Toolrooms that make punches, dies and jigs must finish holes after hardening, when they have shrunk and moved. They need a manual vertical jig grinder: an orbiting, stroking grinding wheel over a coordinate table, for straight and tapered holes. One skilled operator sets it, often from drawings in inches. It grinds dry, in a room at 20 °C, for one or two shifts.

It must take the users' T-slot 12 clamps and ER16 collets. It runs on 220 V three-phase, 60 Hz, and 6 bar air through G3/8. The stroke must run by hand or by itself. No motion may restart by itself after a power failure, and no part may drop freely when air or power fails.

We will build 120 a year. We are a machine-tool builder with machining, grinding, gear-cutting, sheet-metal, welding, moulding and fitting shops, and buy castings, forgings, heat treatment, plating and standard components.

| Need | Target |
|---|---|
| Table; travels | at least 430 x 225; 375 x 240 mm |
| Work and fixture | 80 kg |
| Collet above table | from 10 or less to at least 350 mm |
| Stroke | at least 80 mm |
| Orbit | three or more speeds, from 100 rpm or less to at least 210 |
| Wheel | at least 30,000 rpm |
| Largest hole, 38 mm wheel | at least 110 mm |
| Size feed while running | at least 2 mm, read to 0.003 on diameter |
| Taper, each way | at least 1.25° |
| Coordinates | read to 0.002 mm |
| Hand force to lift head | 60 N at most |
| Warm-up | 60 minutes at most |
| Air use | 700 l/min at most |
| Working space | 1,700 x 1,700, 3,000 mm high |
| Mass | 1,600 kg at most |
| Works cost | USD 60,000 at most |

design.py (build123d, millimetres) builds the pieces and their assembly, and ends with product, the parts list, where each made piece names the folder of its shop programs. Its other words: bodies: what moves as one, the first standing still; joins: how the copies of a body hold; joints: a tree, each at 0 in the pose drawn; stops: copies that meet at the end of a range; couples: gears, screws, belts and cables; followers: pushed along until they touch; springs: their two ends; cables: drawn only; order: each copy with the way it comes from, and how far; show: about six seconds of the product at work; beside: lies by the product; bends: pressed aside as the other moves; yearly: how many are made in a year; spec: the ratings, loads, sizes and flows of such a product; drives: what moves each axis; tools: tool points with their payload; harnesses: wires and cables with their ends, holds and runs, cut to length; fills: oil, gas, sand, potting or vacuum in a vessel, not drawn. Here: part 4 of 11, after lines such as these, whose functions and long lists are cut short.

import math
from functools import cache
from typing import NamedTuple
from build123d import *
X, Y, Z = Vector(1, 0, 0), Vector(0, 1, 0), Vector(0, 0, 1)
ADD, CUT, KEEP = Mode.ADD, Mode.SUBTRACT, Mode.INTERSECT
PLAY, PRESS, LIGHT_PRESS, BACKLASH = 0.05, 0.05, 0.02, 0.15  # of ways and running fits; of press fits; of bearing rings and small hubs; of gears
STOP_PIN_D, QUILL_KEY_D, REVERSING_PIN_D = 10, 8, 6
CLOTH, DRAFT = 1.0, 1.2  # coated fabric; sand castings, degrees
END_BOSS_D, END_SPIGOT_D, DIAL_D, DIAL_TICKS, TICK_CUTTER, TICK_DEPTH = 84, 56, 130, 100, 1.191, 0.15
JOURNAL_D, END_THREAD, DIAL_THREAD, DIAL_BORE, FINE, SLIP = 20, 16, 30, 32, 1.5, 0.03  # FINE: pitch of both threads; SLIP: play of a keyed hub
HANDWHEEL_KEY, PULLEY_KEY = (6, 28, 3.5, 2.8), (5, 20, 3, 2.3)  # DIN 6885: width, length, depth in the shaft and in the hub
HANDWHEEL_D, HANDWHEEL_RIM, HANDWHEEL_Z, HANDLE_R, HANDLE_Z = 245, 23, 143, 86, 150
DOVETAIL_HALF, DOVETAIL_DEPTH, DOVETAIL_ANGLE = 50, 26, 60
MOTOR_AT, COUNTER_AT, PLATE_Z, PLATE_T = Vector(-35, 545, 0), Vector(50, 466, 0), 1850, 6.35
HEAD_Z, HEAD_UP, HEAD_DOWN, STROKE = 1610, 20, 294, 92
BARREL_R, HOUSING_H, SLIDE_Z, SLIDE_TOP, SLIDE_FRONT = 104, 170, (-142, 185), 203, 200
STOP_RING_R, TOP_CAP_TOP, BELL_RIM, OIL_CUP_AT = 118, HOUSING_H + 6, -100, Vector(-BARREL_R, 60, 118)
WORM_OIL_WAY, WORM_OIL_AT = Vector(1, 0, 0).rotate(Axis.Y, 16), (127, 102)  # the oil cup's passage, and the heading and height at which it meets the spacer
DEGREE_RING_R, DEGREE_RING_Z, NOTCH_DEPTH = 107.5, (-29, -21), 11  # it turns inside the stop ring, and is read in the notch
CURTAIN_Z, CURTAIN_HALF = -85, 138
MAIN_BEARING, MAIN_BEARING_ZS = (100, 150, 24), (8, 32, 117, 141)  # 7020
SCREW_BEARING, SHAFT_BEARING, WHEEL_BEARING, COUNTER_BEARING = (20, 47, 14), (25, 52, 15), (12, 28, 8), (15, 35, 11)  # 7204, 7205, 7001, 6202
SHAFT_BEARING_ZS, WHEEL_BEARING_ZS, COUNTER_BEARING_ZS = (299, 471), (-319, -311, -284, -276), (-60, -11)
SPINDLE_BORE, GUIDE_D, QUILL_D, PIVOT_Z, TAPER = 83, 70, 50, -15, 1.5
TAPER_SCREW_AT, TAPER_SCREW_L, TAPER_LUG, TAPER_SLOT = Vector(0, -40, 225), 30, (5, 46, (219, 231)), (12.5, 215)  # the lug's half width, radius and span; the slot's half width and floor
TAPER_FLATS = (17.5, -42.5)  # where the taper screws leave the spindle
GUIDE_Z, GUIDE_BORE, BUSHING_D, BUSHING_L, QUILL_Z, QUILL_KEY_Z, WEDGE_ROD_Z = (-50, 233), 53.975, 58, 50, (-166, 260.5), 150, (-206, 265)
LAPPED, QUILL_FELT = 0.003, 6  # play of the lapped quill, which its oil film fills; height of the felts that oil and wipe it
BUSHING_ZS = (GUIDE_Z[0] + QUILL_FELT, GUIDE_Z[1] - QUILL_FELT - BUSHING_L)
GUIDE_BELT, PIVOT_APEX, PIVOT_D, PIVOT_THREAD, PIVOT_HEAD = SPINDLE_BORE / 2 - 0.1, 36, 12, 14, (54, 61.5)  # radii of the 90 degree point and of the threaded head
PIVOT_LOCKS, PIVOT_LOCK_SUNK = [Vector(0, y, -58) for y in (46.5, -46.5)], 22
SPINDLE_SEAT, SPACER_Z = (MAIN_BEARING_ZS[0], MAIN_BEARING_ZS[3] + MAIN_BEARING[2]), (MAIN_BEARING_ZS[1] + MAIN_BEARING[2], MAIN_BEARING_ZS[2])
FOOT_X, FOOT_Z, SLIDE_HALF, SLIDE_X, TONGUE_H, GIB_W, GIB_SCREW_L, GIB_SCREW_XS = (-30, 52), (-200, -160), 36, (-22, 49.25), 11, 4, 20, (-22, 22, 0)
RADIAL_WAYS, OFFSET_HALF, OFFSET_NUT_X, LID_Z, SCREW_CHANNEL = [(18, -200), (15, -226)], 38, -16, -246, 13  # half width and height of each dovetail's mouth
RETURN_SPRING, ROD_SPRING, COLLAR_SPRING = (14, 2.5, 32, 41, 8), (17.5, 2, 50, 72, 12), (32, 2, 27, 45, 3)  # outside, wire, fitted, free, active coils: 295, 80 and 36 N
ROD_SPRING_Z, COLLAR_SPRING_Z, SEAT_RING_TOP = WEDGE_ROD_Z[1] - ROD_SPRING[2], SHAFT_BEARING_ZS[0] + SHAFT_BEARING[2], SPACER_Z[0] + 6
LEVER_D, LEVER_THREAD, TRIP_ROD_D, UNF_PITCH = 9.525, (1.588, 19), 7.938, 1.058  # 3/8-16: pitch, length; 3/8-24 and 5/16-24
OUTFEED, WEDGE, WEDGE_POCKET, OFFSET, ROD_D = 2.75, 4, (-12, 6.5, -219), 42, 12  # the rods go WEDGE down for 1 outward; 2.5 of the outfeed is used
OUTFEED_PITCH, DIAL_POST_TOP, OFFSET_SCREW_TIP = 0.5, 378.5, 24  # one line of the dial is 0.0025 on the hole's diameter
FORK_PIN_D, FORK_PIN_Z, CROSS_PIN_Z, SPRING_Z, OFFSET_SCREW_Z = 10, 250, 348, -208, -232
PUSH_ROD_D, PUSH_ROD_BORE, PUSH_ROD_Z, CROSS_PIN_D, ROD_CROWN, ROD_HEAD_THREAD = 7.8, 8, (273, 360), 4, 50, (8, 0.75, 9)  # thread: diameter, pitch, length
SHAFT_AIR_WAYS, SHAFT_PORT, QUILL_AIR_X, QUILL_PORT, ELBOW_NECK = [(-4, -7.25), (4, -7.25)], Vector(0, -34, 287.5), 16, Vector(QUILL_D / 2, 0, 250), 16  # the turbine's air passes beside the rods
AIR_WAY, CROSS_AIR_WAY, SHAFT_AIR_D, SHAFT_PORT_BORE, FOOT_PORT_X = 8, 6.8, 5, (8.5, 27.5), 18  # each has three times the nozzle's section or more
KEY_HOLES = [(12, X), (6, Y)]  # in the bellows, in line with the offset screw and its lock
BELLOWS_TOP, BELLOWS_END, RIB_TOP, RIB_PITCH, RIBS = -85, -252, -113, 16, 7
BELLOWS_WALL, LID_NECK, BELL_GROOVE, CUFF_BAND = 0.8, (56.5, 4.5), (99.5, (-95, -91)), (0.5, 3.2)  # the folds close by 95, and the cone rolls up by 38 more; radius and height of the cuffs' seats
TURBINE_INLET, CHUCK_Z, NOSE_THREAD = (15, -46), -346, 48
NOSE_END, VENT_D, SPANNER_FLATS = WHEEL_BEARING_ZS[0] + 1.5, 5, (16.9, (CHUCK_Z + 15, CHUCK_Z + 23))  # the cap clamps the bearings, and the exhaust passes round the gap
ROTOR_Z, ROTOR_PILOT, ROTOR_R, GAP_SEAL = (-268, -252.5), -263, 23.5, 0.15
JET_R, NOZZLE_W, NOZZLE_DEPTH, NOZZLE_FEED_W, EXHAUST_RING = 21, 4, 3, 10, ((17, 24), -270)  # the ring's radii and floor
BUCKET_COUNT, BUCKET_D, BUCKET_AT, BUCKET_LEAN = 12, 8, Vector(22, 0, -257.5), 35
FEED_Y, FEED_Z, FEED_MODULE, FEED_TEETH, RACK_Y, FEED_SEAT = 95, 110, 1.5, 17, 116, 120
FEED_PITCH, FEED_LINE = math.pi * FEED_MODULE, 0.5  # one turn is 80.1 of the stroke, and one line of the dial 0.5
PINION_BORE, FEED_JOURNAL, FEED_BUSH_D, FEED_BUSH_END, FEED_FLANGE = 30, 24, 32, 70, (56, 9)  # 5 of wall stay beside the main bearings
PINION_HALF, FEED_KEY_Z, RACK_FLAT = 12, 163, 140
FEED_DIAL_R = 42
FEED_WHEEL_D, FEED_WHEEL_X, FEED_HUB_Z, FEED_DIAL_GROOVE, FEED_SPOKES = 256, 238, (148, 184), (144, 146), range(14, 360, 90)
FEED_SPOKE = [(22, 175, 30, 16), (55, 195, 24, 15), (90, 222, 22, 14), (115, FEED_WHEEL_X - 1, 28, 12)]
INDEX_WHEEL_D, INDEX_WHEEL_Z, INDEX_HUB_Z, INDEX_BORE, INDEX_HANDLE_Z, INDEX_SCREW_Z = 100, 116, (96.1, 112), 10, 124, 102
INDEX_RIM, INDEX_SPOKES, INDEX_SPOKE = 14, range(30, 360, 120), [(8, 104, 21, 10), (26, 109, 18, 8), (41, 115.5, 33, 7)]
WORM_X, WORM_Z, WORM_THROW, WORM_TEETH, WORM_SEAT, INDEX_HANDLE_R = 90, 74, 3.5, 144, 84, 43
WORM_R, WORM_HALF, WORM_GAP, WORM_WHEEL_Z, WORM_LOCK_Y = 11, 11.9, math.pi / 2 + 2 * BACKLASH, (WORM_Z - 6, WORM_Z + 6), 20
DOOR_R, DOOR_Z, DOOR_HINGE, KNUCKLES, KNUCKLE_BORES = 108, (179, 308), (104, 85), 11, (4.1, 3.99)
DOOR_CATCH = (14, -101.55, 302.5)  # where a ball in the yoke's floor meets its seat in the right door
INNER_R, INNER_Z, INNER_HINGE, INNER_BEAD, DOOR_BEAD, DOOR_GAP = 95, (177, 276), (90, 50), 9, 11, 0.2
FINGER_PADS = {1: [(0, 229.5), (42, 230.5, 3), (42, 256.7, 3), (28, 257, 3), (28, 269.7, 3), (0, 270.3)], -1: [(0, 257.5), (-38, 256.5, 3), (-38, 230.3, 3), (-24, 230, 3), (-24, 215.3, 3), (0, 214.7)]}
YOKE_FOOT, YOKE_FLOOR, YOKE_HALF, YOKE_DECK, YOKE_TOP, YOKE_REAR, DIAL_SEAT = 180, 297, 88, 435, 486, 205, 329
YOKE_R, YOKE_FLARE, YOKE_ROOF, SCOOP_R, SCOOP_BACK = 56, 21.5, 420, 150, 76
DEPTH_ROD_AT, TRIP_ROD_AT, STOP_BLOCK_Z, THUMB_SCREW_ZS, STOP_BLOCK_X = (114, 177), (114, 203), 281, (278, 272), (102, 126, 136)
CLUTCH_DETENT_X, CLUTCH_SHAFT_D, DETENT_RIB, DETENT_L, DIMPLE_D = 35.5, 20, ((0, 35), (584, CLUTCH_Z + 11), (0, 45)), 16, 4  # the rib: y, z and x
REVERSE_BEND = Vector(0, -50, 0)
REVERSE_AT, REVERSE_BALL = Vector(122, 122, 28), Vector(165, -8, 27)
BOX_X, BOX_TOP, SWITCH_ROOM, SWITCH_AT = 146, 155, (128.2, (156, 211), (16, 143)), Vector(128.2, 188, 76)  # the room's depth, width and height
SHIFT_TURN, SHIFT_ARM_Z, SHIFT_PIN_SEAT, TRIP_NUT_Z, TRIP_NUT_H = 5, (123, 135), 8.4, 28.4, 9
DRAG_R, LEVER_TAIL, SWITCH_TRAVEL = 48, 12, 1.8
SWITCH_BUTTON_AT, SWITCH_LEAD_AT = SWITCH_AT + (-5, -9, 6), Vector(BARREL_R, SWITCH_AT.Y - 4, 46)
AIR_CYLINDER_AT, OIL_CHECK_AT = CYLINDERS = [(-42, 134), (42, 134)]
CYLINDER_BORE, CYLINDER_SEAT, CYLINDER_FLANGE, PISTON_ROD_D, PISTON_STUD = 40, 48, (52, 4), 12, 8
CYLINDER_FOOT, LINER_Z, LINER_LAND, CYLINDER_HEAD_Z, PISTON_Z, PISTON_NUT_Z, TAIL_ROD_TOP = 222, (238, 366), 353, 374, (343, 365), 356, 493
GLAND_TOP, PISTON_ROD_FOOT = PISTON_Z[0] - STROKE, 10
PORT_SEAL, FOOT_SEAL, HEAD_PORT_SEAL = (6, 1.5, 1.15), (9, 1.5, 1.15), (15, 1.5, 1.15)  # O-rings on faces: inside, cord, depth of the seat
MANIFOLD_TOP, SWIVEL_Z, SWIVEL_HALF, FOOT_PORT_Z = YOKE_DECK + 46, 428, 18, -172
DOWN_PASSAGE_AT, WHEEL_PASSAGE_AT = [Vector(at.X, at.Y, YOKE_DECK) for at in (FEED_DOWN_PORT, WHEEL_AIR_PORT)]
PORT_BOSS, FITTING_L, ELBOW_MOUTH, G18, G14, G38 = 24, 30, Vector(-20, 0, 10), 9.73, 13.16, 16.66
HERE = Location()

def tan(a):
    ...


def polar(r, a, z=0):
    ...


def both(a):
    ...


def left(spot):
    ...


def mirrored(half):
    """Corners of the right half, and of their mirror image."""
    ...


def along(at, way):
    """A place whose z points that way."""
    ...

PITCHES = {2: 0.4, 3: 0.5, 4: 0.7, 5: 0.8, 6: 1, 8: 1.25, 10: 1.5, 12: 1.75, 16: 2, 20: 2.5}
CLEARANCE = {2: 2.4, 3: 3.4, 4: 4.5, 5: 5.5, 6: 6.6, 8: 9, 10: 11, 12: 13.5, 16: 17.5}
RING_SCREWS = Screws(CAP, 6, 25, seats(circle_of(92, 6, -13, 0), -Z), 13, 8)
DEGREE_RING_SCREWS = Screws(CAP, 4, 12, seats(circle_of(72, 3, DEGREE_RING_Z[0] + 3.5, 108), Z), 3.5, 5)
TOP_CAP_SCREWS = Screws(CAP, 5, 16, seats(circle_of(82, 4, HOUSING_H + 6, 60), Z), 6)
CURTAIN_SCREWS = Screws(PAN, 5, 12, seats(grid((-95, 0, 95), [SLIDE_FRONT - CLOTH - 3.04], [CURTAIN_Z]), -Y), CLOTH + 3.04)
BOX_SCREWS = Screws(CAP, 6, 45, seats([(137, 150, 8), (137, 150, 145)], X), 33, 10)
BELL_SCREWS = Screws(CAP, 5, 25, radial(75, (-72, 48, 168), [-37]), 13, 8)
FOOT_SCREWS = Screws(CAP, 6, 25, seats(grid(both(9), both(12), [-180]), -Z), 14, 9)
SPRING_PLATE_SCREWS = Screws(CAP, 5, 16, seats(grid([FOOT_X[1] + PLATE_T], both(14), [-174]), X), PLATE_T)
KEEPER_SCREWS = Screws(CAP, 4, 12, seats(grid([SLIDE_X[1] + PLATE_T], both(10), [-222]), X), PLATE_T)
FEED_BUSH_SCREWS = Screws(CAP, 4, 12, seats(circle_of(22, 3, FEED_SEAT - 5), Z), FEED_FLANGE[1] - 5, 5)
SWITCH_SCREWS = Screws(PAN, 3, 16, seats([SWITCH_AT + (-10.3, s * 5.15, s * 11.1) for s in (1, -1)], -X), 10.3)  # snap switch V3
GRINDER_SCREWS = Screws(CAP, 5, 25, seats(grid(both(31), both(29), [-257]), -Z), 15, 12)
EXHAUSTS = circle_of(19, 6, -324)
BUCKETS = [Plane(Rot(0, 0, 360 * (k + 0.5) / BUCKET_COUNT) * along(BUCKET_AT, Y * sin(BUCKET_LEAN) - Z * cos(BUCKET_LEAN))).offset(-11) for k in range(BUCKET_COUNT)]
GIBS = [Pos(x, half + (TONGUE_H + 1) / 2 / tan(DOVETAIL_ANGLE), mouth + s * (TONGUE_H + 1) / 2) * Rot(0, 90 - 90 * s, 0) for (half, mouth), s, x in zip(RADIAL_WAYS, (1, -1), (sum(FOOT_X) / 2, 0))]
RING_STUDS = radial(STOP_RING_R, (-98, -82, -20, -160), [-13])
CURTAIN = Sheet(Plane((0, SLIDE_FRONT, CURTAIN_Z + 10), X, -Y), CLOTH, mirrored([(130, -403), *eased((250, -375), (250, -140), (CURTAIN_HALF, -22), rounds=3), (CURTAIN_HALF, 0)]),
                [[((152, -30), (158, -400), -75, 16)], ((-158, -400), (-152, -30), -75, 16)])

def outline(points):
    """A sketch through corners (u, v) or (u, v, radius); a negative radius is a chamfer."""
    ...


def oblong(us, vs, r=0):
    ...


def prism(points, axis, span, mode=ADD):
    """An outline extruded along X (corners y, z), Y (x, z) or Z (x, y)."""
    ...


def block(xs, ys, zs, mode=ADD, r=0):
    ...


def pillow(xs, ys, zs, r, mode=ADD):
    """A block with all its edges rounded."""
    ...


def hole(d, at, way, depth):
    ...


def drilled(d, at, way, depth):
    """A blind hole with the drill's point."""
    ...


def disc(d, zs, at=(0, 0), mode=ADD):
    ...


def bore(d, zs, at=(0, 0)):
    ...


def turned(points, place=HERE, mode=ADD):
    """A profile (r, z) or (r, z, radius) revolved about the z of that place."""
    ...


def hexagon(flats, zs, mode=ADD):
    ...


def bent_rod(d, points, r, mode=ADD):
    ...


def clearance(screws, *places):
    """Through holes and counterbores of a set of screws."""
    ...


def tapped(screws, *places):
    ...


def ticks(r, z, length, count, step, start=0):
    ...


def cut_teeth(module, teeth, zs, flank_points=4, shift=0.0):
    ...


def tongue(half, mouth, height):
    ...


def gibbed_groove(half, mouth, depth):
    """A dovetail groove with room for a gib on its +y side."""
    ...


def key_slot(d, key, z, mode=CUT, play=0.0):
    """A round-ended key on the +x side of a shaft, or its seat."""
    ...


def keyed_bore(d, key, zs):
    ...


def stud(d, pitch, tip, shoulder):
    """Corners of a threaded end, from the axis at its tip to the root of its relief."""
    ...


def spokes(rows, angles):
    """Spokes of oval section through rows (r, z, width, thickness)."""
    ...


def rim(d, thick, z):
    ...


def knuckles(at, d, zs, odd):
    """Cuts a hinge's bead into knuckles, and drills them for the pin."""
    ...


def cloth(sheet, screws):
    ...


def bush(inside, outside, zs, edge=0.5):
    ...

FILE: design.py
def stop_ring_blank():
    spigot, seat = MAIN_BEARING[1] / 2 - PLAY, SPINDLE_SEAT[0]
    with BuildPart() as part:
        turned([(68, seat), (spigot, seat, -0.5), (spigot, 0), (102, 0), (102, -3), (STOP_RING_R, -3, 2), (STOP_RING_R, -28, 2),
                (DEGREE_RING_R + 0.5, -28), (DEGREE_RING_R + 0.5, DEGREE_RING_Z[1] + 1), (63, DEGREE_RING_Z[1] + 1), (63, 0), (68, 0)])
    return part.part


def index_notch():
    return oblong(both(5), (-40, -12), 4.9)


def index_line():
    return [Vector(0, NOTCH_DEPTH + TICK_DEPTH - STOP_RING_R, z) for z in (DEGREE_RING_Z[1], -16)]


def engraved(low, high):
    """An upright line on a face that looks to the front, between two points of its floor."""
    extrude(Plane((low + high) / 2, Z, -Y) * outline(oblong(both((high.Z - low.Z + TICK_CUTTER) / 2), both(TICK_CUTTER / 2), 0.59)), 1, dir=-Y, mode=CUT)


def degree_ticks():
    return DEGREE_RING_R, DEGREE_RING_Z[1], -2.5, 360, 1


def degree_ring_blank():
    with BuildPart() as part:
        turned(oblong((62 + PLAY, DEGREE_RING_R), DEGREE_RING_Z))
    return part.part


def make_degree_ring():
    with BuildPart() as part:
        add(degree_ring_blank())
        clearance(DEGREE_RING_SCREWS)
        ticks(*degree_ticks())
    return part.part


def make_stop_ring():
    with BuildPart() as part:
        add(stop_ring_blank())
        clearance(RING_SCREWS)
        for seat in RING_STUDS:
            hole(6, seat.position, -Plane(seat).z_dir, 14)
        prism(index_notch(), Y, (-STOP_RING_R, NOTCH_DEPTH - STOP_RING_R), CUT)
        engraved(*index_line())
    return part.part


def make_thumb_screw(head=13, neck=5, length=10):
    with BuildPart() as part:
        turned([*stud(6, PITCHES[6], -length, 0), (4, 0), (4, neck), (head / 2, neck, -0.5), (head / 2, neck + 7, 2), (0, neck + 7)])
    return part.part


def make_rod_thumb_screw():
    return make_thumb_screw(head=21, neck=3, length=19)


def top_cap_casting():
    x, y = INNER_HINGE
    with BuildPart() as part:
        turned([(68, HOUSING_H), (99, HOUSING_H), (99, TOP_CAP_TOP, 3), (68, TOP_CAP_TOP)])
        for s in (1, -1):
            block((s * (x - 3), s * (x + 3)), (y, 160), (HOUSING_H, INNER_Z[1]))
            block((s * 70, s * (x + 3)), (20, 90), (HOUSING_H, TOP_CAP_TOP))
            disc(INNER_BEAD, (HOUSING_H, INNER_Z[1]), (s * x, y))
    return part.part


def make_top_cap():
    with BuildPart() as part:
        add(top_cap_casting())
        turned(oblong((68, MAIN_BEARING[1] / 2 - PLAY), (SPINDLE_SEAT[1], HOUSING_H)))
        for at in (INNER_HINGE, left(INNER_HINGE)):
            knuckles(at, INNER_BEAD, INNER_Z, 1)
        clearance(TOP_CAP_SCREWS)
    return part.part


def curved_door(side, r, wall, heel, zs):
    """A quarter barrel that runs on straight to its heel."""
    with BuildSketch(Plane.XY.offset(zs[0])) as plan:
        with BuildLine():
            for radius in (r, r - wall):
                ThreePointArc((0, -radius), polar(radius, 45 * side - 90), (side * radius, 0))
            Polyline(*[(side * x, y) for x, y in ((r, 0), (heel[0] + wall / 2, heel[1]), (heel[0] - wall / 2, heel[1]), (r - wall, 0))])
            Line((0, wall - r), (0, -r))
        make_face()
    extrude(plan.sketch, zs[1] - zs[0], dir=Z)


def inner_door_casting(side):
    with BuildPart() as part:
        curved_door(side, INNER_R, 4, INNER_HINGE, INNER_Z)
        disc(INNER_BEAD, INNER_Z, (side * INNER_HINGE[0], INNER_HINGE[1]))
        block(both(DOOR_GAP), (-120, 0), INNER_Z, CUT)
    return part.part


def make_right_inner_door():
    with BuildPart() as part:
        add(inner_door_casting(1))
        knuckles(INNER_HINGE, INNER_BEAD, INNER_Z, 0)
    return part.part


def make_left_inner_door():
    with BuildPart() as part:
        add(inner_door_casting(-1))
        knuckles(left(INNER_HINGE), INNER_BEAD, INNER_Z, 0)
    return part.part


def head_door_casting(side):
    with BuildPart() as pad:
        prism(FINGER_PADS[side], Y, (-125, -90))
        turned(oblong((DOOR_R - 1, DOOR_R + 10), DOOR_Z), mode=KEEP)
        crown = pad.faces().sort_by(lambda face: math.hypot(face.center().X, face.center().Y))[-1]
        fillet(crown.edges().filter_by(lambda edge: abs(edge.center().X) > 1), 2.5)
    with BuildPart() as part:
        curved_door(side, DOOR_R, 5, (DOOR_HINGE[0] - 2, DOOR_HINGE[1]), DOOR_Z)
        fillet(part.edges().group_by(Axis.Z)[-1].filter_by(lambda edge: edge.distance_to((side * DOOR_R, 0, DOOR_Z[1])) < 1), 4)
        disc(DOOR_BEAD, DOOR_Z, (side * DOOR_HINGE[0], DOOR_HINGE[1]))
        add(pad.part)
        block(both(DOOR_GAP), (-120, 0), DOOR_Z, CUT)
    return part.part


def make_right_head_door():
    with BuildPart() as part:
        add(head_door_casting(1))
        knuckles(DOOR_HINGE, DOOR_BEAD, DOOR_Z, 0)
        drilled(DIMPLE_D, DOOR_CATCH, -Y, 2)
    return part.part


def make_left_head_door():
    with BuildPart() as part:
        add(head_door_casting(-1))
        knuckles(left(DOOR_HINGE), DOOR_BEAD, DOOR_Z, 0)
        drilled(DIMPLE_D, left(DOOR_CATCH), -Y, 2)
    return part.part


def valve_box_outline():
    return [(100, -6, 4), (215, -6), (215, BOX_TOP), (144, BOX_TOP, 4), (144, 58, 8), (100, 58, 4)]


def lever_slot():
    """Its ends stop the lever."""
    half = LEVER_D / 2 + PLAY
    return oblong((REVERSE_AT.X - half, REVERSE_AT.X + half), (REVERSE_AT.Z - half - 22 * tan(SHIFT_TURN), REVERSE_AT.Z + half), 4)


def make_valve_box():
    floor, ys, zs = SWITCH_ROOM
    with BuildPart() as part:
        prism(valve_box_outline(), X, (BARREL_R, BOX_X))
        for corners in (oblong(ys, zs, 4), oblong((112, 170), (zs[0], 46), 4)):  # room of the reversing switch and the shift bar
            prism(corners, X, (BARREL_R, floor), CUT)
        prism(lever_slot(), Y, (100, 116), CUT)
        hole(REVERSING_PIN_D - LIGHT_PRESS, (BOX_X, REVERSE_AT.Y, REVERSE_AT.Z), -X, 20)
        hole(6, (BOX_X, REVERSE_AT.Y + DRAG_R, REVERSE_AT.Z), -X, 20)
        for at, d in ((TRIP_ROD_AT, 8.2), (DEPTH_ROD_AT, 5.2)):
            bore(d, (zs[1] - 4, BOX_TOP), at)
        clearance(BOX_SCREWS)
        tapped(SWITCH_SCREWS)
    return part.part


def reversing_lever_path():
    return [Y * LEVER_TAIL, REVERSE_BEND, REVERSE_BALL - REVERSE_AT]


def make_reversing_lever():
    with BuildPart() as part:
        bent_rod(LEVER_D, reversing_lever_path(), 30)
        hole(6.1, (-6, 0, 0), X, 12)
    return part.part


def make_curtain_bar():
    with BuildPart() as part:
        prism(oblong(both(CURTAIN_HALF + 4), (CURTAIN_Z - 10, CURTAIN_Z + 10), 2), Y, (SLIDE_FRONT - CLOTH - 3.04, SLIDE_FRONT - CLOTH))
        clearance(CURTAIN_SCREWS)
    return part.part


def make_curtain():
    return cloth(CURTAIN, CURTAIN_SCREWS)


# Hand feed and index worm

def feed_pinion_blank():
    tip, hub_end = FEED_MODULE * (FEED_TEETH / 2 + 1), FEED_HUB_Z[1] - 5
    collar, journal = FEED_BUSH_END - 0.1, (FEED_JOURNAL - PLAY) / 2
    with BuildPart() as part:
        turned([(0, -49.9), (8 - PLAY / 2, -49.9, -1), (8 - PLAY / 2, -PINION_HALF), (tip, -PINION_HALF), (tip, PINION_HALF), (10.5, PINION_HALF), (10.5, collar - 8),
                (tip, collar - 8), (tip, collar), (journal, collar), (journal, FEED_SEAT + 0.1, -0.5),
                ((JOURNAL_D - SLIP) / 2, FEED_SEAT + 0.1), ((JOURNAL_D - SLIP) / 2, hub_end, -1), *stud(END_THREAD, FINE, hub_end + 16, hub_end)[::-1]])
    return part.part


def make_feed_pinion():
    with BuildPart() as part:
        add(feed_pinion_blank())
        cut_teeth(FEED_MODULE, FEED_TEETH, both(PINION_HALF))
        key_slot(JOURNAL_D, HANDWHEEL_KEY, FEED_KEY_Z)  # keyed shaft 20
    return part.part


def feed_bush_blank():
    inside, seat, (flange_d, flange) = FEED_JOURNAL / 2, (FEED_BUSH_D - SLIP) / 2, FEED_FLANGE
    with BuildPart() as part:
        turned([(inside, FEED_BUSH_END, -0.3), (seat, FEED_BUSH_END, -1), (seat, FEED_SEAT - flange), (flange_d / 2, FEED_SEAT - flange), (flange_d / 2, FEED_SEAT, -0.5), (inside, FEED_SEAT, -0.5)])
    return part.part


def make_feed_bush():
    """It slides into its seat with its bore finished, and comes out with the pinion."""
    with BuildPart() as part:
        add(feed_bush_blank())
        clearance(FEED_BUSH_SCREWS)
    return part.part


def feed_ticks():
    count = round(FEED_PITCH * FEED_TEETH / FEED_LINE)
    return FEED_DIAL_R, FEED_SEAT + 0.1, 4, count, 360 / count


def make_feed_dial():
    r, back, *_ = feed_ticks()
    with BuildPart() as part:
        turned([(JOURNAL_D / 2, back), (r, back), *oblong((r, r - 2), FEED_DIAL_GROOVE), (r, 164, -2), (28, 164), (28, FEED_HUB_Z[0]), (JOURNAL_D / 2, FEED_HUB_Z[0])])
        ticks(*feed_ticks())
    return part.part


def feed_handwheel_casting():
    back, front = FEED_HUB_Z
    with BuildPart() as part:
        turned([(0, back), (26, back), (26.5, back + 17.5, 1), (37.5, back + 17.5, 2), (38, front, 4), (0, front)])
        rim(FEED_WHEEL_D, HANDWHEEL_RIM, FEED_WHEEL_X)
        spokes(FEED_SPOKE, FEED_SPOKES)
        with Locations((0, 0, FEED_WHEEL_X)):  # finger grips
            with Locations(*[polar(FEED_WHEEL_D / 2 - 18, angle + 90 * j / 7) for angle in FEED_SPOKES for j in range(1, 7)]):
                Sphere(8)
        bore(57, (front, FEED_WHEEL_X))
    return part.part


def make_feed_handwheel():
    with BuildPart() as part:
        add(feed_handwheel_casting())
        keyed_bore(JOURNAL_D, HANDWHEEL_KEY, FEED_HUB_Z)  # keyed hub 20
    return part.part


def make_worm_sleeve():
    with BuildPart() as part:  # half a turn swings the worm into mesh; the lock screw runs in the groove, and has a seat for each setting
        turned([(0, 12), (14, 12, -0.5), (14, WORM_LOCK_Y - 4.5), (13, WORM_LOCK_Y - 4.5), (13, WORM_LOCK_Y + 4.5), (14, WORM_LOCK_Y + 4.5), (14, 42), (19 - PLAY / 2, 42, -1),
                (19 - PLAY / 2, WORM_SEAT + 0.1), (22, WORM_SEAT + 0.1), (22, 96, -1), (0, 96)], Pos(-WORM_THROW, 0, 0))
        for s in (1, -1):
            hole(8.1, (s * 12.5 - WORM_THROW, 0, WORM_LOCK_Y), X * s, 3)
        bore(14, (12, 96))
    return part.part


def worm_lock_blank():
    with BuildPart() as part:
        turned([*stud(8, PITCHES[8], 0, 19), (14, 19, -0.5), (14, 27), (11, 28), (11, 40), (5, 42), (5, 47), (11, 47, 3), (11, 62, 4), (0, 62)])
    return part.part


def make_worm_lock_screw():
    with BuildPart() as part:
        add(worm_lock_blank())
        for s in (1, -1):
            block(both(12), (s * 2.5, s * 12), (47, 62), CUT)
    return part.part


def index_worm_blank():
    back, front = INDEX_HUB_Z
    with BuildPart() as part:
        turned([(0, -WORM_HALF), (WORM_R + 1, -WORM_HALF), (WORM_R + 1, WORM_HALF), (7 - PLAY / 2, WORM_HALF), (7 - PLAY / 2, back), ((INDEX_BORE - SLIP) / 2, back),
                ((INDEX_BORE - SLIP) / 2, front - 3), *stud(8, PITCHES[8], front + 8, front - 3)[::-1]])
    return part.part


def make_index_worm():
    with BuildPart() as part:  # module 1, one start
        add(index_worm_blank())
        block(both(5), (4, 6), INDEX_HUB_Z, CUT)  # the handwheel's set screw bears on this flat
        gap = [(WORM_R + r, s * (WORM_GAP / 2 + r * tan(20))) for s, r in ((-1, -1.25), (-1, 1.2), (1, 1.2), (1, -1.25))]
        coil = Solid.sweep((Plane.XZ * outline(gap)).face(), Edge.make_helix(math.pi, math.pi, WORM_R), is_frenet=True)
        for k in range(-5, 5):
            add(Pos(0, 0, k * math.pi) * coil, mode=CUT)
    return part.part


def index_handwheel_casting():
    back, front = INDEX_HUB_Z
    with BuildPart() as part:
        turned([(0, back), (13.5, back), (14, front), (0, front)])
        rim(INDEX_WHEEL_D, INDEX_RIM, INDEX_WHEEL_Z)
        spokes(INDEX_SPOKE, INDEX_SPOKES)
        turned([(0, INDEX_WHEEL_Z + 1), (6.3, INDEX_WHEEL_Z + 1), (6, INDEX_HANDLE_Z), (0, INDEX_HANDLE_Z)], Pos(0, -INDEX_HANDLE_R))
    return part.part


def make_index_handwheel():
    with BuildPart() as part:
        add(index_handwheel_casting())
        bore(INDEX_BORE, INDEX_HUB_Z)
        hole(5, (0, 0, INDEX_SCREW_Z), Y, 15)
        hole(6, (0, -INDEX_HANDLE_R, INDEX_HANDLE_Z), -Z, 11.5)
    return part.part


def worm_wheel_blank():
    inside, tip, (z0, z1) = (MAIN_BEARING[0] + SLIP) / 2, WORM_TEETH / 2 + 1, WORM_WHEEL_Z
    with BuildPart() as part:
        turned([(inside, SPACER_Z[0], -0.5), (57, SPACER_Z[0]), (57, z0, 1), (tip, z0), (tip, z1), (57, z1, 1), (57, SPACER_Z[1]), (inside, SPACER_Z[1])])
    return part.part


def make_worm_wheel():
    with BuildPart() as part:  # also the spacer between the bearing pairs
        add(worm_wheel_blank())
        cut_teeth(1, WORM_TEETH, WORM_WHEEL_Z, 2)
        hole(6, (0, 0, 100), X, 60)
    return part.part


def outer_spacer_blank():
    with BuildPart() as part:
        outside = MAIN_BEARING[1] / 2 - 2 * PLAY
        turned([(73.4, SEAT_RING_TOP), (outside, SEAT_RING_TOP), (outside, SPACER_Z[1]), (69, SPACER_Z[1]), (69, WORM_Z + 10), (73.4, WORM_Z + 10)])
    return part.part


def make_outer_spacer():
    with BuildPart() as part:
        add(outer_spacer_blank())
        block((66, 80), both(40), (SEAT_RING_TOP, WORM_Z + 17), CUT)
        hole(10, Z * WORM_OIL_AT[1], polar(1, WORM_OIL_AT[0]), 80)
    return part.part


def make_seat_ring():
    """Under the worm wheel: it gives the spacer's thin skirt the whole face of the bearing."""
    with BuildPart() as part:
        turned(oblong((69, MAIN_BEARING[1] / 2 - SLIP), (SPACER_Z[0], SEAT_RING_TOP)))
    return part.part


# Main spindle, quill and radial slides

def main_spindle_blank():
    r, (shoulder, seat_end) = MAIN_BEARING[0] / 2, SPINDLE_SEAT
    with BuildPart() as part:
        turned([(SPINDLE_BORE / 2, -58, -1), (62, -58, -1), (62, shoulder - 4), (57, shoulder - 4), (57, shoulder), (r, shoulder), (r, seat_end + 20), (r - 1.5, seat_end + 22),
                (r - 1.5, GUIDE_Z[1], -1), (SPINDLE_BORE / 2, GUIDE_Z[1], -1)])
    return part.part


def taper_slot():
    half, floor = TAPER_SLOT
    return oblong(both(half), (floor, GUIDE_Z[1] + 8), 3.2)


def taper_flats():
    x = TAPER_FLATS[0]
    return [oblong(sorted((s * x, s * (x + 20))), (TAPER_SLOT[1], GUIDE_Z[1] + 8), 3.2) for s in (1, -1)]


def make_main_spindle():
    with BuildPart() as part:
        add(main_spindle_blank())
        hole(PIVOT_D, (0, -70, PIVOT_Z), Y, 140)
        for s, lock in zip((1, -1), PIVOT_LOCKS):
            hole(PIVOT_THREAD, (0, s * (PIVOT_HEAD[0] - 2), PIVOT_Z), Y * s, 12)
            drilled(CLEARANCE[5], lock, Z, PIVOT_LOCK_SUNK)
            hole(5, lock, Z, PIVOT_Z - lock.Z)
        hole(8, TAPER_SCREW_AT - X * 40, X, 80)
        prism(taper_slot(), Y, (-50, 0), CUT)
        for flat in taper_flats():
            prism(flat, Y, (-50, TAPER_FLATS[1]), CUT)
        tapped(BELL_SCREWS)
    return part.part


def pivot_screw_blank():
    """Screwed in until its point is preloaded in the guide's seat; a set screw locks the ground shank."""
    r, (neck, top) = (PIVOT_D - LAPPED) / 2, PIVOT_HEAD
    with BuildPart() as part:
        turned([(0, PIVOT_APEX + 1.5), (1.5, PIVOT_APEX + 1.5), (r, PIVOT_APEX + r), (r, neck), (PIVOT_THREAD / 2, neck + 1), (PIVOT_THREAD / 2, top), (0, top)])
    return part.part


def make_pivot_screw():
    with BuildPart() as part:
        add(pivot_screw_blank())
        prism(driver_slot(), Z, (PIVOT_HEAD[1] - 2.5, PIVOT_HEAD[1]), CUT)
    return part.part

def taper_guide_tube():
    r, belt, seat, (z0, z1), (low, high) = GUIDE_D / 2, GUIDE_BELT, BUSHING_D / 2, GUIDE_Z, BUSHING_ZS
    with BuildPart() as part:
        turned([(seat, z0, -1), (r, z0, -1), (r, PIVOT_Z - 14), (belt - 1, PIVOT_Z - 10), (belt, PIVOT_Z - 2), (belt, PIVOT_Z + 2), (belt - 1, PIVOT_Z + 10), (r, PIVOT_Z + 14), (r, z1, -1),
                (seat, z1, -1), (seat, high), (GUIDE_BORE / 2, high), (GUIDE_BORE / 2, low + BUSHING_L), (seat, low + BUSHING_L)])
    return part.part


def make_taper_guide():
    """The opposed taper screws are locked against each other on a solid lug, so that their force passes beside the bushing."""
    half, reach, (low, high) = TAPER_LUG
    with BuildPart() as part:
        add(taper_guide_tube())
        with BuildSketch(Plane.XY.offset(low)) as lug:
            Rectangle(2 * half, reach + 1, align=(Align.CENTER, Align.MAX))
            Circle(reach, mode=KEEP)
            Circle(GUIDE_D / 2)
            fillet(lug.vertices().group_by(Axis.Y)[1], 1.6)
            Circle(BUSHING_D / 2 + 1, mode=CUT)
        extrude(amount=high - low)
        for s in (1, -1):  # seats of the pivot screws' points
            turned([(0, 0), (2, 0), (2, PIVOT_APEX + 2), (7, PIVOT_APEX + 7), (0, PIVOT_APEX + 7)], along(Z * PIVOT_Z, Y * s), CUT)
        hole(QUILL_KEY_D - LIGHT_PRESS, (0, 0, QUILL_KEY_Z), Y, 40)
    return part.part


def make_quill_bushing():
    with BuildPart() as part:
        bush(QUILL_D, BUSHING_D + PRESS, (0, BUSHING_L), 1)
    return part.part


def quill_keyway():
    return oblong(both(4.02), (QUILL_KEY_Z - STROKE - 6, QUILL_KEY_Z + 6), 4)


def quill_flat(side):
    """The fork drives by this flat and lifts by its groove."""
    low, high = FORK_PIN_Z - 5.02, FORK_PIN_Z + 5.02
    return [(side * y, z) for y, z in ((26, 236), (19, 236), (19, low), (13, low), (13, high), (19, high), (19, QUILL_Z[1] + 1), (26, QUILL_Z[1] + 1))]


def make_quill():
    with BuildPart() as part:
        turned([(ROD_D / 2, QUILL_Z[0]), *(((QUILL_D - LAPPED) / 2, z, -1) for z in QUILL_Z), (ROD_D / 2, QUILL_Z[1])])
        bore(ROD_SPRING[0] + 1, (ROD_SPRING_Z, QUILL_Z[1]))
        drilled(AIR_WAY, (QUILL_AIR_X, 0, QUILL_Z[0]), Z, QUILL_PORT.Z + 2 - QUILL_Z[0])
        hole(G18, QUILL_PORT, -X, 8.5)  # G1/8 port
        prism(quill_keyway(), Y, (21, 26), CUT)
        for side in (1, -1):
            prism(quill_flat(side), X, both(25), CUT)
        tapped(FOOT_SCREWS)
    return part.part


def make_quill_foot():
    inside, cord, seat = FOOT_SEAL
    with BuildPart() as part:
        block(FOOT_X, both(SLIDE_HALF), FOOT_Z, r=8)
        bore(QUILL_D, (QUILL_Z[0], FOOT_Z[1]))
        bore(ROD_D, FOOT_Z)
        bore(inside + 2 * cord, (QUILL_Z[0] - seat, QUILL_Z[0]), (QUILL_AIR_X, 0))
        drilled(AIR_WAY, (QUILL_AIR_X, 0, QUILL_Z[0]), -Z, QUILL_Z[0] - FOOT_PORT_Z + 3)
        drilled(CROSS_AIR_WAY, (FOOT_PORT_X, -SLIDE_HALF, FOOT_PORT_Z), Y, SLIDE_HALF)
        hole(G18, (FOOT_PORT_X, -SLIDE_HALF, FOOT_PORT_Z), Y, 9.5)  # G1/8 port
        prism(gibbed_groove(*RADIAL_WAYS[0], TONGUE_H + 0.5), X, both(55), CUT)
        gib_holes(GIBS[0])
        clearance(FOOT_SCREWS)
        tapped(SPRING_PLATE_SCREWS)
    return part.part


def gib_holes(place):
    for x in GIB_SCREW_XS:
        hole(6, (place * Pos(x, GIB_W - 2)).position, Y, SLIDE_HALF)


def gib_section():
    lean = (TONGUE_H - 1) / 2 / tan(DOVETAIL_ANGLE)
    return [(y + s * lean, s * (TONGUE_H - 1) / 2) for y, s in ((0, -1), (GIB_W, -1), (GIB_W, 1), (0, 1))]


def make_slide_gib():
    with BuildPart() as part:  # the screws' points stand in its seats
        prism(gib_section(), X, both(OFFSET_HALF))
        gib_holes(HERE)
    return part.part


def make_spring_plate():
    with BuildPart() as part:
        prism(oblong(both(22), (-216, -164), 3), X, (FOOT_X[1], FOOT_X[1] + PLATE_T))
        clearance(SPRING_PLATE_SCREWS)
    return part.part


def wedge_x(z):
    return ROD_D / 2 + (z + 190) / WEDGE


def make_screw_keeper():
    """Its fork lies within the dovetail's section, so that the offset slide runs past it."""
    shoulder, tip, crotch = RADIAL_WAYS[1][1] + 0.5, RADIAL_WAYS[1][1] - TONGUE_H, OFFSET_SCREW_Z + 3.2
    with BuildPart() as part:
        prism(mirrored([(3.2, crotch, 3.1), (3.2, tip), (14, tip, 2), (14, shoulder), (20, shoulder, 2), (20, -216.5, 2)]), X, (SLIDE_X[1], SLIDE_X[1] + PLATE_T))
        clearance(KEEPER_SCREWS)
    return part.part


def make_outfeed_slide():
    (upper, top), (lower, bottom) = RADIAL_WAYS
    back, half, floor = WEDGE_POCKET
    with BuildPart() as part:
        block(SLIDE_X, both(SLIDE_HALF), (bottom + PLAY, top - PLAY))
        prism(tongue(upper, top - PLAY, TONGUE_H), X, SLIDE_X)
        prism(tongue(lower, bottom + PLAY, -TONGUE_H), X, SLIDE_X)
        block(SLIDE_X, both(SCREW_CHANNEL / 2), (LID_Z, bottom + PLAY), CUT)
        prism([(wedge_x(-186), -186), (wedge_x(floor), floor), (back, floor), (back, -186)], Y, both(half), CUT)
        hole(RETURN_SPRING[0] + 1, (FOOT_X[1], 0, SPRING_Z), -X, RETURN_SPRING[2])
        tapped(KEEPER_SCREWS)
    return part.part


def make_offset_slide():
    with BuildPart() as part:
        block(both(OFFSET_HALF), both(SLIDE_HALF), (LID_Z, RADIAL_WAYS[1][1]))
        prism(gibbed_groove(*RADIAL_WAYS[1], -TONGUE_H - 0.5), X, both(40), CUT)
        gib_holes(GIBS[1])
        bore(12, (LID_Z, OFFSET_SCREW_Z), (OFFSET_NUT_X, 0))
        for seat in GRINDER_SCREWS.seats:
            hole(GRINDER_SCREWS.d, seat.position, Z, 40)
    return part.part


def make_offset_nut():
    with BuildPart() as part:
        turned([(0, LID_Z + 0.5), (6 + PRESS / 2, LID_Z + 0.5, -0.5), (6 + PRESS / 2, OFFSET_SCREW_Z + 5.5, -0.5), (0, OFFSET_SCREW_Z + 5.5)])
        hole(6, (-7, 0, OFFSET_SCREW_Z), X, 14)
    return part.part


def offset_screw_blank():
    inner, outer = PLAY - SLIDE_X[1], -SLIDE_X[1] - PLATE_T - PLAY
    with BuildPart() as part:
        turned([(0, outer - 9), (5, outer - 9), (5, outer), (3, outer), (3, inner), (5, inner), (5, inner + 3), (3, inner + 3), (3, OFFSET_SCREW_TIP, -0.75), (0, OFFSET_SCREW_TIP)])
    return part.part


def make_offset_screw():
    with BuildPart() as part:
        add(offset_screw_blank())
        with BuildSketch(part.faces().sort_by(Axis.Z)[0]):
            Circle(6)
            RegularPolygon(3, 6, major_radius=False, mode=CUT)
        extrude(amount=-6, mode=CUT)
    return part.part


def make_wedge_rod():
    head_d, _, head_l = ROD_HEAD_THREAD
    with BuildPart() as part:
        disc(ROD_D - SLIP, WEDGE_ROD_Z)
        hole(head_d, Z * WEDGE_ROD_Z[1], -Z, head_l + 3)
        prism([(wedge_x(-188), -188), (wedge_x(-208), -208), (10, -208)], Y, both(7), CUT)
    return part.part


def make_wedge_rod_head():
    """Crowned, so that it rocks and slides under the push rod as the taper is set."""
    (d, pitch, length), r, top = ROD_HEAD_THREAD, ROD_SPRING[0] / 2, PUSH_ROD_Z[0] - WEDGE_ROD_Z[1]
    with BuildPart() as part:
        turned([*stud(d, pitch, -length, 0), (r, 0), (r, top + 1), (0, top + 1)])
        with Locations(Z * (top - ROD_CROWN)):
            Sphere(ROD_CROWN, mode=KEEP)
    return part.part


def make_coil_spring(spring):
    outer, wire, fitted_length, *_ = spring
    with BuildPart() as part:
        turned(oblong((outer / 2 - wire, outer / 2), (0, fitted_length)))
    return part.part


def shift_fork():
    x, y = TRIP_ROD_AT
    return oblong((x - 4.25, x + 4.25), (y - 4.5, y + 14), 4)


def make_shift_bar():
    (floor, (_, rear), _), (_, y, z), (low, top), stem = SWITCH_ROOM, REVERSE_AT, SHIFT_ARM_Z, SWITCH_BUTTON_AT.Y
    with BuildPart() as part:  # rocks with the lever: the depth rod's pin tips it onto the switch's button, and the trip rod's nut lifts it off
        prism([(y - 9, z - 8, 3), (stem, z - 8, 4), (stem, low, 4), (rear - 1, low), (rear - 1, top, 4), (stem - 11, top, 4), (stem - 11, z + 8, 6), (y - 9, z + 8, 3)], X, (BARREL_R + PLAY, floor - 0.2))
        prism(shift_fork(), Z, SHIFT_ARM_Z, CUT)
        drilled(9.6, REVERSE_AT - Y * 9, Y, LEVER_TAIL + 10)
        hole(6.1, (floor, y, z), -X, 30)
    return part.part


def make_snap_switch():
    with BuildPart() as part:  # snap switch V3
        prism(oblong((SWITCH_AT.Y - 8, SWITCH_AT.Y + 8), (SWITCH_AT.Z - 14, SWITCH_AT.Z + 14), 2.5), X, (SWITCH_AT.X - SWITCH_SCREWS.grip, SWITCH_AT.X))
        hole(3.1, SWITCH_BUTTON_AT, Y, 8)
        clearance(SWITCH_SCREWS)
    return part.part


def bell_blank():
    seat = 62 + PLAY
    with BuildPart() as part:
        turned([(seat, -29, -0.5), (81.5, -29, -0.5), (81.5, -59, 8), (103, -82), (103, BELLOWS_TOP), (101, BELLOWS_TOP), *oblong((101, BELL_GROOVE[0]), BELL_GROOVE[1][::-1]), (101, BELL_RIM, -1), (97, BELL_RIM), (97, -84), (76, -60), (76, -46), (seat, -46)])
    return part.part


def bell_slot():
    return oblong(both(5), (-82, -56), 4.9)


def make_bell():
    with BuildPart() as part:
        add(bell_blank())
        clearance(BELL_SCREWS)
        tapped(DEGREE_RING_SCREWS)
        prism(bell_slot(), X, (-110, -70), CUT)
    return part.part


def bellows_walls():
    """The outside and the inside, from the top down. A bead lies in the bell's groove, and a band holds the lower cuff on the lid's neck."""
    half, (neck, _), (groove, (low, high)) = BELLOWS_WALL / 2, LID_NECK, BELL_GROOVE
    crests = [RIB_TOP - RIB_PITCH * k for k in range(RIBS)]
    outside = [p for z in crests for p in ((106, z + half), (106, z - half), (87, z - RIB_PITCH / 2))][:-1]
    inside = [p for z in crests for p in ((105, z), (86, z - RIB_PITCH / 2 + half), (86, z - RIB_PITCH / 2 - half))][:-2]
    return ([(104, BELLOWS_TOP), (104, -101), (96, -107), *outside, (neck + 2, BELLOWS_END + 3.4), (neck + 2, BELLOWS_END)],
            [(100.7, BELLOWS_TOP), (100.7, high), (groove - 0.3, high - 1.3), (groove - 0.3, low + 1.3), (100.7, low), (100.7, BELL_RIM), (102.5, -101), (95, -106.6), (95, -107.4), *inside,
             (neck + 1.5, BELLOWS_END + 4.1), (neck - 0.3, BELLOWS_END + 4.1), (neck - 0.3, BELLOWS_END)])


def make_bellows():
    outside, inside = bellows_walls()
    with BuildPart() as part:
        turned(outside + inside[::-1])
        for d, way in KEY_HOLES:  # it also breathes through them
            hole(d, Z * OFFSET_SCREW_Z, way, 100)
    return part.part


def make_bellows_band():
    r, (thick, wide) = LID_NECK[0] + 2, CUFF_BAND
    with BuildPart() as part:
        turned(oblong((r, r + thick), (0, wide)))
        block(both(4), (r + 0.1, r + 1.6), (0, wide))
    return part.part


def grinding_head_lid_blank():
    neck, high = LID_NECK
    with BuildPart() as part:
        turned([(0, BELLOWS_END), (neck, BELLOWS_END), (neck, BELLOWS_END + high), (58.5, BELLOWS_END + high), (58.5, LID_Z), (0, LID_Z)])
    return part.part


def make_grinding_head_lid():
    with BuildPart() as part:
        add(grinding_head_lid_blank())
        clearance(GRINDER_SCREWS)
        bore(G18, (BELLOWS_END, LID_Z), TURBINE_INLET)  # G1/8 port
    return part.part


def nozzle():
    """From the inlet to the buckets at a tangent. The wheel turns clockwise as seen from above, so that the drive tightens the rotor and the collet nut."""
    x, y = TURBINE_INLET
    length, throat, feed = math.sqrt(x * x + y * y - JET_R ** 2), NOZZLE_W / 2, NOZZLE_FEED_W / 2
    heading = math.degrees(math.atan2(x, -y) + math.atan2(JET_R, length))
    corners = mirrored([(feed, -length - feed, feed - 0.1), (feed, -26, 4), (throat, -18, 4), (throat, 0, throat - 0.1)])
    return [(*tuple(Vector(u - JET_R, v).rotate(Axis.Z, heading))[:2], r) for u, v, r in corners]


def grinding_head_blank():
    seat, shoulder = WHEEL_BEARING[1] / 2, WHEEL_BEARING_ZS[1]
    with BuildPart() as part:
        turned([(24, BELLOWS_END), (60, BELLOWS_END), (60, -256), (28, -260, 20), (28, shoulder), *stud(NOSE_THREAD, 1, NOSE_END, shoulder)[:0:-1], (seat, NOSE_END, -0.5), (seat, -268),
                (11.5, -268), (11.5, -267), (8 + GAP_SEAL, -267), (8 + GAP_SEAL, -264), (24, -264)])
    return part.part


def make_grinding_head_body():
    with BuildPart() as part:
        add(grinding_head_blank())
        prism(nozzle(), Z, (BELLOWS_END - NOZZLE_DEPTH, BELLOWS_END), CUT)
        turned(oblong(EXHAUST_RING[0], (EXHAUST_RING[1], ROTOR_PILOT)), mode=CUT)  # under the buckets
        for at in EXHAUSTS:
            hole(6, at, Z, 62)
        clearance(GRINDER_SCREWS)
    return part.part


def make_nose_cap():
    r, floor = NOSE_THREAD / 2, WHEEL_BEARING_ZS[0]
    with BuildPart() as part:
        turned([(r, floor + 7.5), (27.5, floor + 7.5), (27.5, floor - 5, -2), (10.5 + GAP_SEAL, floor - 5), (10.5 + GAP_SEAL, floor - 1), (11.5, floor - 1), (11.5, floor), (r + 0.25, floor), (r + 0.25, floor + 2), (r, floor + 2)])
        for at in EXHAUSTS:
            hole(VENT_D, at, Z, 5)
        for s in (1, -1):  # for a pin spanner
            drilled(3, (0, s * 27.5, floor - 1), Y * -s, 1.8)
    return part.part


def collet_taper():
    return [(r, CHUCK_Z + (8 - r) / tan(8)) for r in (8, 4.75)]


def wheel_spindle_blank():
    r, shoulder = WHEEL_BEARING[0] / 2, WHEEL_BEARING_ZS[0]
    with BuildPart() as part:  # ER16M chuck
        turned([(8, CHUCK_Z), (9.5, CHUCK_Z, -0.7), (9.5, CHUCK_Z + 15), (10.5, CHUCK_Z + 15), (10.5, shoulder - 1), (8, shoulder - 1), (8, shoulder), (r, shoulder), (r, ROTOR_PILOT, -0.5),
                *stud(10, 1, ROTOR_Z[1] - 0.5, ROTOR_PILOT)[::-1], (0, CHUCK_Z + 25), (4.75, CHUCK_Z + 25), collet_taper()[1]])
    return part.part


def make_wheel_spindle():
    with BuildPart() as part:
        add(wheel_spindle_blank())
        for s in (1, -1):  # for a 17 spanner
            block(both(8), (s * SPANNER_FLATS[0] / 2, s * 12), SPANNER_FLATS[1], CUT)
    return part.part


def make_bearing_spacer():
    with BuildPart() as part:
        turned(oblong(((WHEEL_BEARING[0] + SLIP) / 2, 8), (WHEEL_BEARING_ZS[1] + WHEEL_BEARING[2], WHEEL_BEARING_ZS[2])))
    return part.part


def make_wheel_outer_spacer():
    with BuildPart() as part:
        turned(oblong((11.5, 13.98), (WHEEL_BEARING_ZS[1] + WHEEL_BEARING[2], WHEEL_BEARING_ZS[2])))
    return part.part


def turbine_rotor_blank():
    (seat, top), back = ROTOR_Z, ROTOR_PILOT
    with BuildPart() as part:
        pilot = (WHEEL_BEARING[0] + LAPPED) / 2  # centred on the ground journal
        turned([(pilot, seat), (8, seat), (8, back), (ROTOR_R, back), (ROTOR_R, top), (5, top), (5, ROTOR_PILOT + 0.5), (pilot, ROTOR_PILOT + 0.5)])
    return part.part


def make_turbine_rotor():
    """The buckets run right through and lean back: they turn the jet down and against the rotation, into the exhaust ring."""
    with BuildPart() as part:
        add(turbine_rotor_blank())
        for bucket in BUCKETS:
            hole(BUCKET_D, bucket.origin, bucket.z_dir, 22)
    return part.part


def make_collet():
    with BuildPart() as part:  # ER16
        turned([(3.2, CHUCK_Z - 8), (5.5, CHUCK_Z - 8), (8.5, CHUCK_Z - 4), (7.98, CHUCK_Z), (7.98 - 19.5 * tan(8), CHUCK_Z + 19.5), (3.2, CHUCK_Z + 19.5)])
    return part.part


def make_collet_nut():
    with BuildPart() as part:  # ER16M
        turned([(5.5, CHUCK_Z - 9), (8, CHUCK_Z - 9), (11.8, CHUCK_Z - 3), (11.8, CHUCK_Z + 12), (9.5, CHUCK_Z + 12), (9.5, CHUCK_Z - 0.5), (8.55, CHUCK_Z - 0.5), (8.55, CHUCK_Z - 4), (5.5, CHUCK_Z - 8.05)])
        hexagon(21, (CHUCK_Z - 9, CHUCK_Z + 12), KEEP)
    return part.part


# Yoke, outfeed dial and gear case

def yoke_web(zs, mode=ADD):
    """Round in front, with flat flanks that flare to the back."""
    nose, back = polar(YOKE_R, -YOKE_FLARE), 172
    knee = nose.Y + (YOKE_HALF - nose.X) / tan(YOKE_FLARE)
    with BuildSketch(Plane.XY.offset(zs[0])) as plan:
        add(outline(mirrored([(nose.X, nose.Y), (YOKE_HALF, knee, 40), (YOKE_HALF, back, 6)])))
        Circle(YOKE_R)
    extrude(plan.sketch, zs[1] - zs[0], dir=Z, mode=mode)


def yoke_casting():
    """Parted at x = 0."""
    (hx, hy), floor_top = DOOR_HINGE, DOOR_Z[1]
    with BuildPart() as shoulder:
        add(Solid.make_loft([Wire.make_circle(r, Plane((0, y, z), Y, Z)) for r, y, z in ((68, 24, YOKE_DECK - 8), (58, 13, 450), (53, 2, YOKE_TOP - 2))]))
        yoke_web((YOKE_ROOF, YOKE_TOP), KEEP)
    with BuildPart() as web:
        yoke_web((YOKE_FLOOR, YOKE_DECK))
        disc(2 * YOKE_R, (YOKE_DECK, YOKE_TOP))
        add(shoulder.part)
        turned([(0, floor_top - 2), (SCOOP_R, floor_top - 2, 45), (SCOOP_R, YOKE_ROOF, 14), (0, YOKE_ROOF)], Pos(0, SCOOP_BACK - SCOOP_R), CUT)
    with BuildPart() as part:
        disc(2 * DOOR_R - 11, (YOKE_FLOOR, floor_top))
        prism(mirrored([(DOOR_R - 6, 0), (hx - 6, hy), (hx - 6, 130)]), Z, (YOKE_FLOOR, floor_top))
        add(web.part)
        turned([(0, floor_top), (60, floor_top), (57, DIAL_SEAT), (0, DIAL_SEAT)])
        block(both(72), (101, YOKE_REAR), (YOKE_FOOT, YOKE_DECK), r=18)
        for s in (1, -1):
            prism([(hy, DOOR_Z[0]), (186, DOOR_Z[0]), (186, YOKE_FLOOR + 3), (130, YOKE_FLOOR + 3), (130, floor_top), (hy, floor_top)], X, (s * 96, s * 102))
            block((s * 60, s * 102), (130, 186), (YOKE_FLOOR - 14, YOKE_FLOOR + 3))
            disc(DOOR_BEAD, DOOR_Z, (s * hx, hy))
        block((94, 102), (150, 186), (STOP_BLOCK_Z - 19, YOKE_FLOOR))
        bore(34, (YOKE_FLOOR, YOKE_TOP))
        for at in CYLINDERS:
            bore(CYLINDER_SEAT - 7, (CYLINDER_FOOT + 4, YOKE_DECK), at)
        for zs in ((YOKE_FOOT + 36, 276), (336, 414)):  # cored from behind
            pillow(both(56), (166, 230), zs, 10, CUT)
    return part.part


def down_passage():
    """From the manifold to the waist of the air cylinder's liner: start, way and length."""
    way = Vector(*AIR_CYLINDER_AT, GLAND_TOP) - DOWN_PASSAGE_AT
    return DOWN_PASSAGE_AT - way.normalized(), way.normalized(), 0.8 * way.length
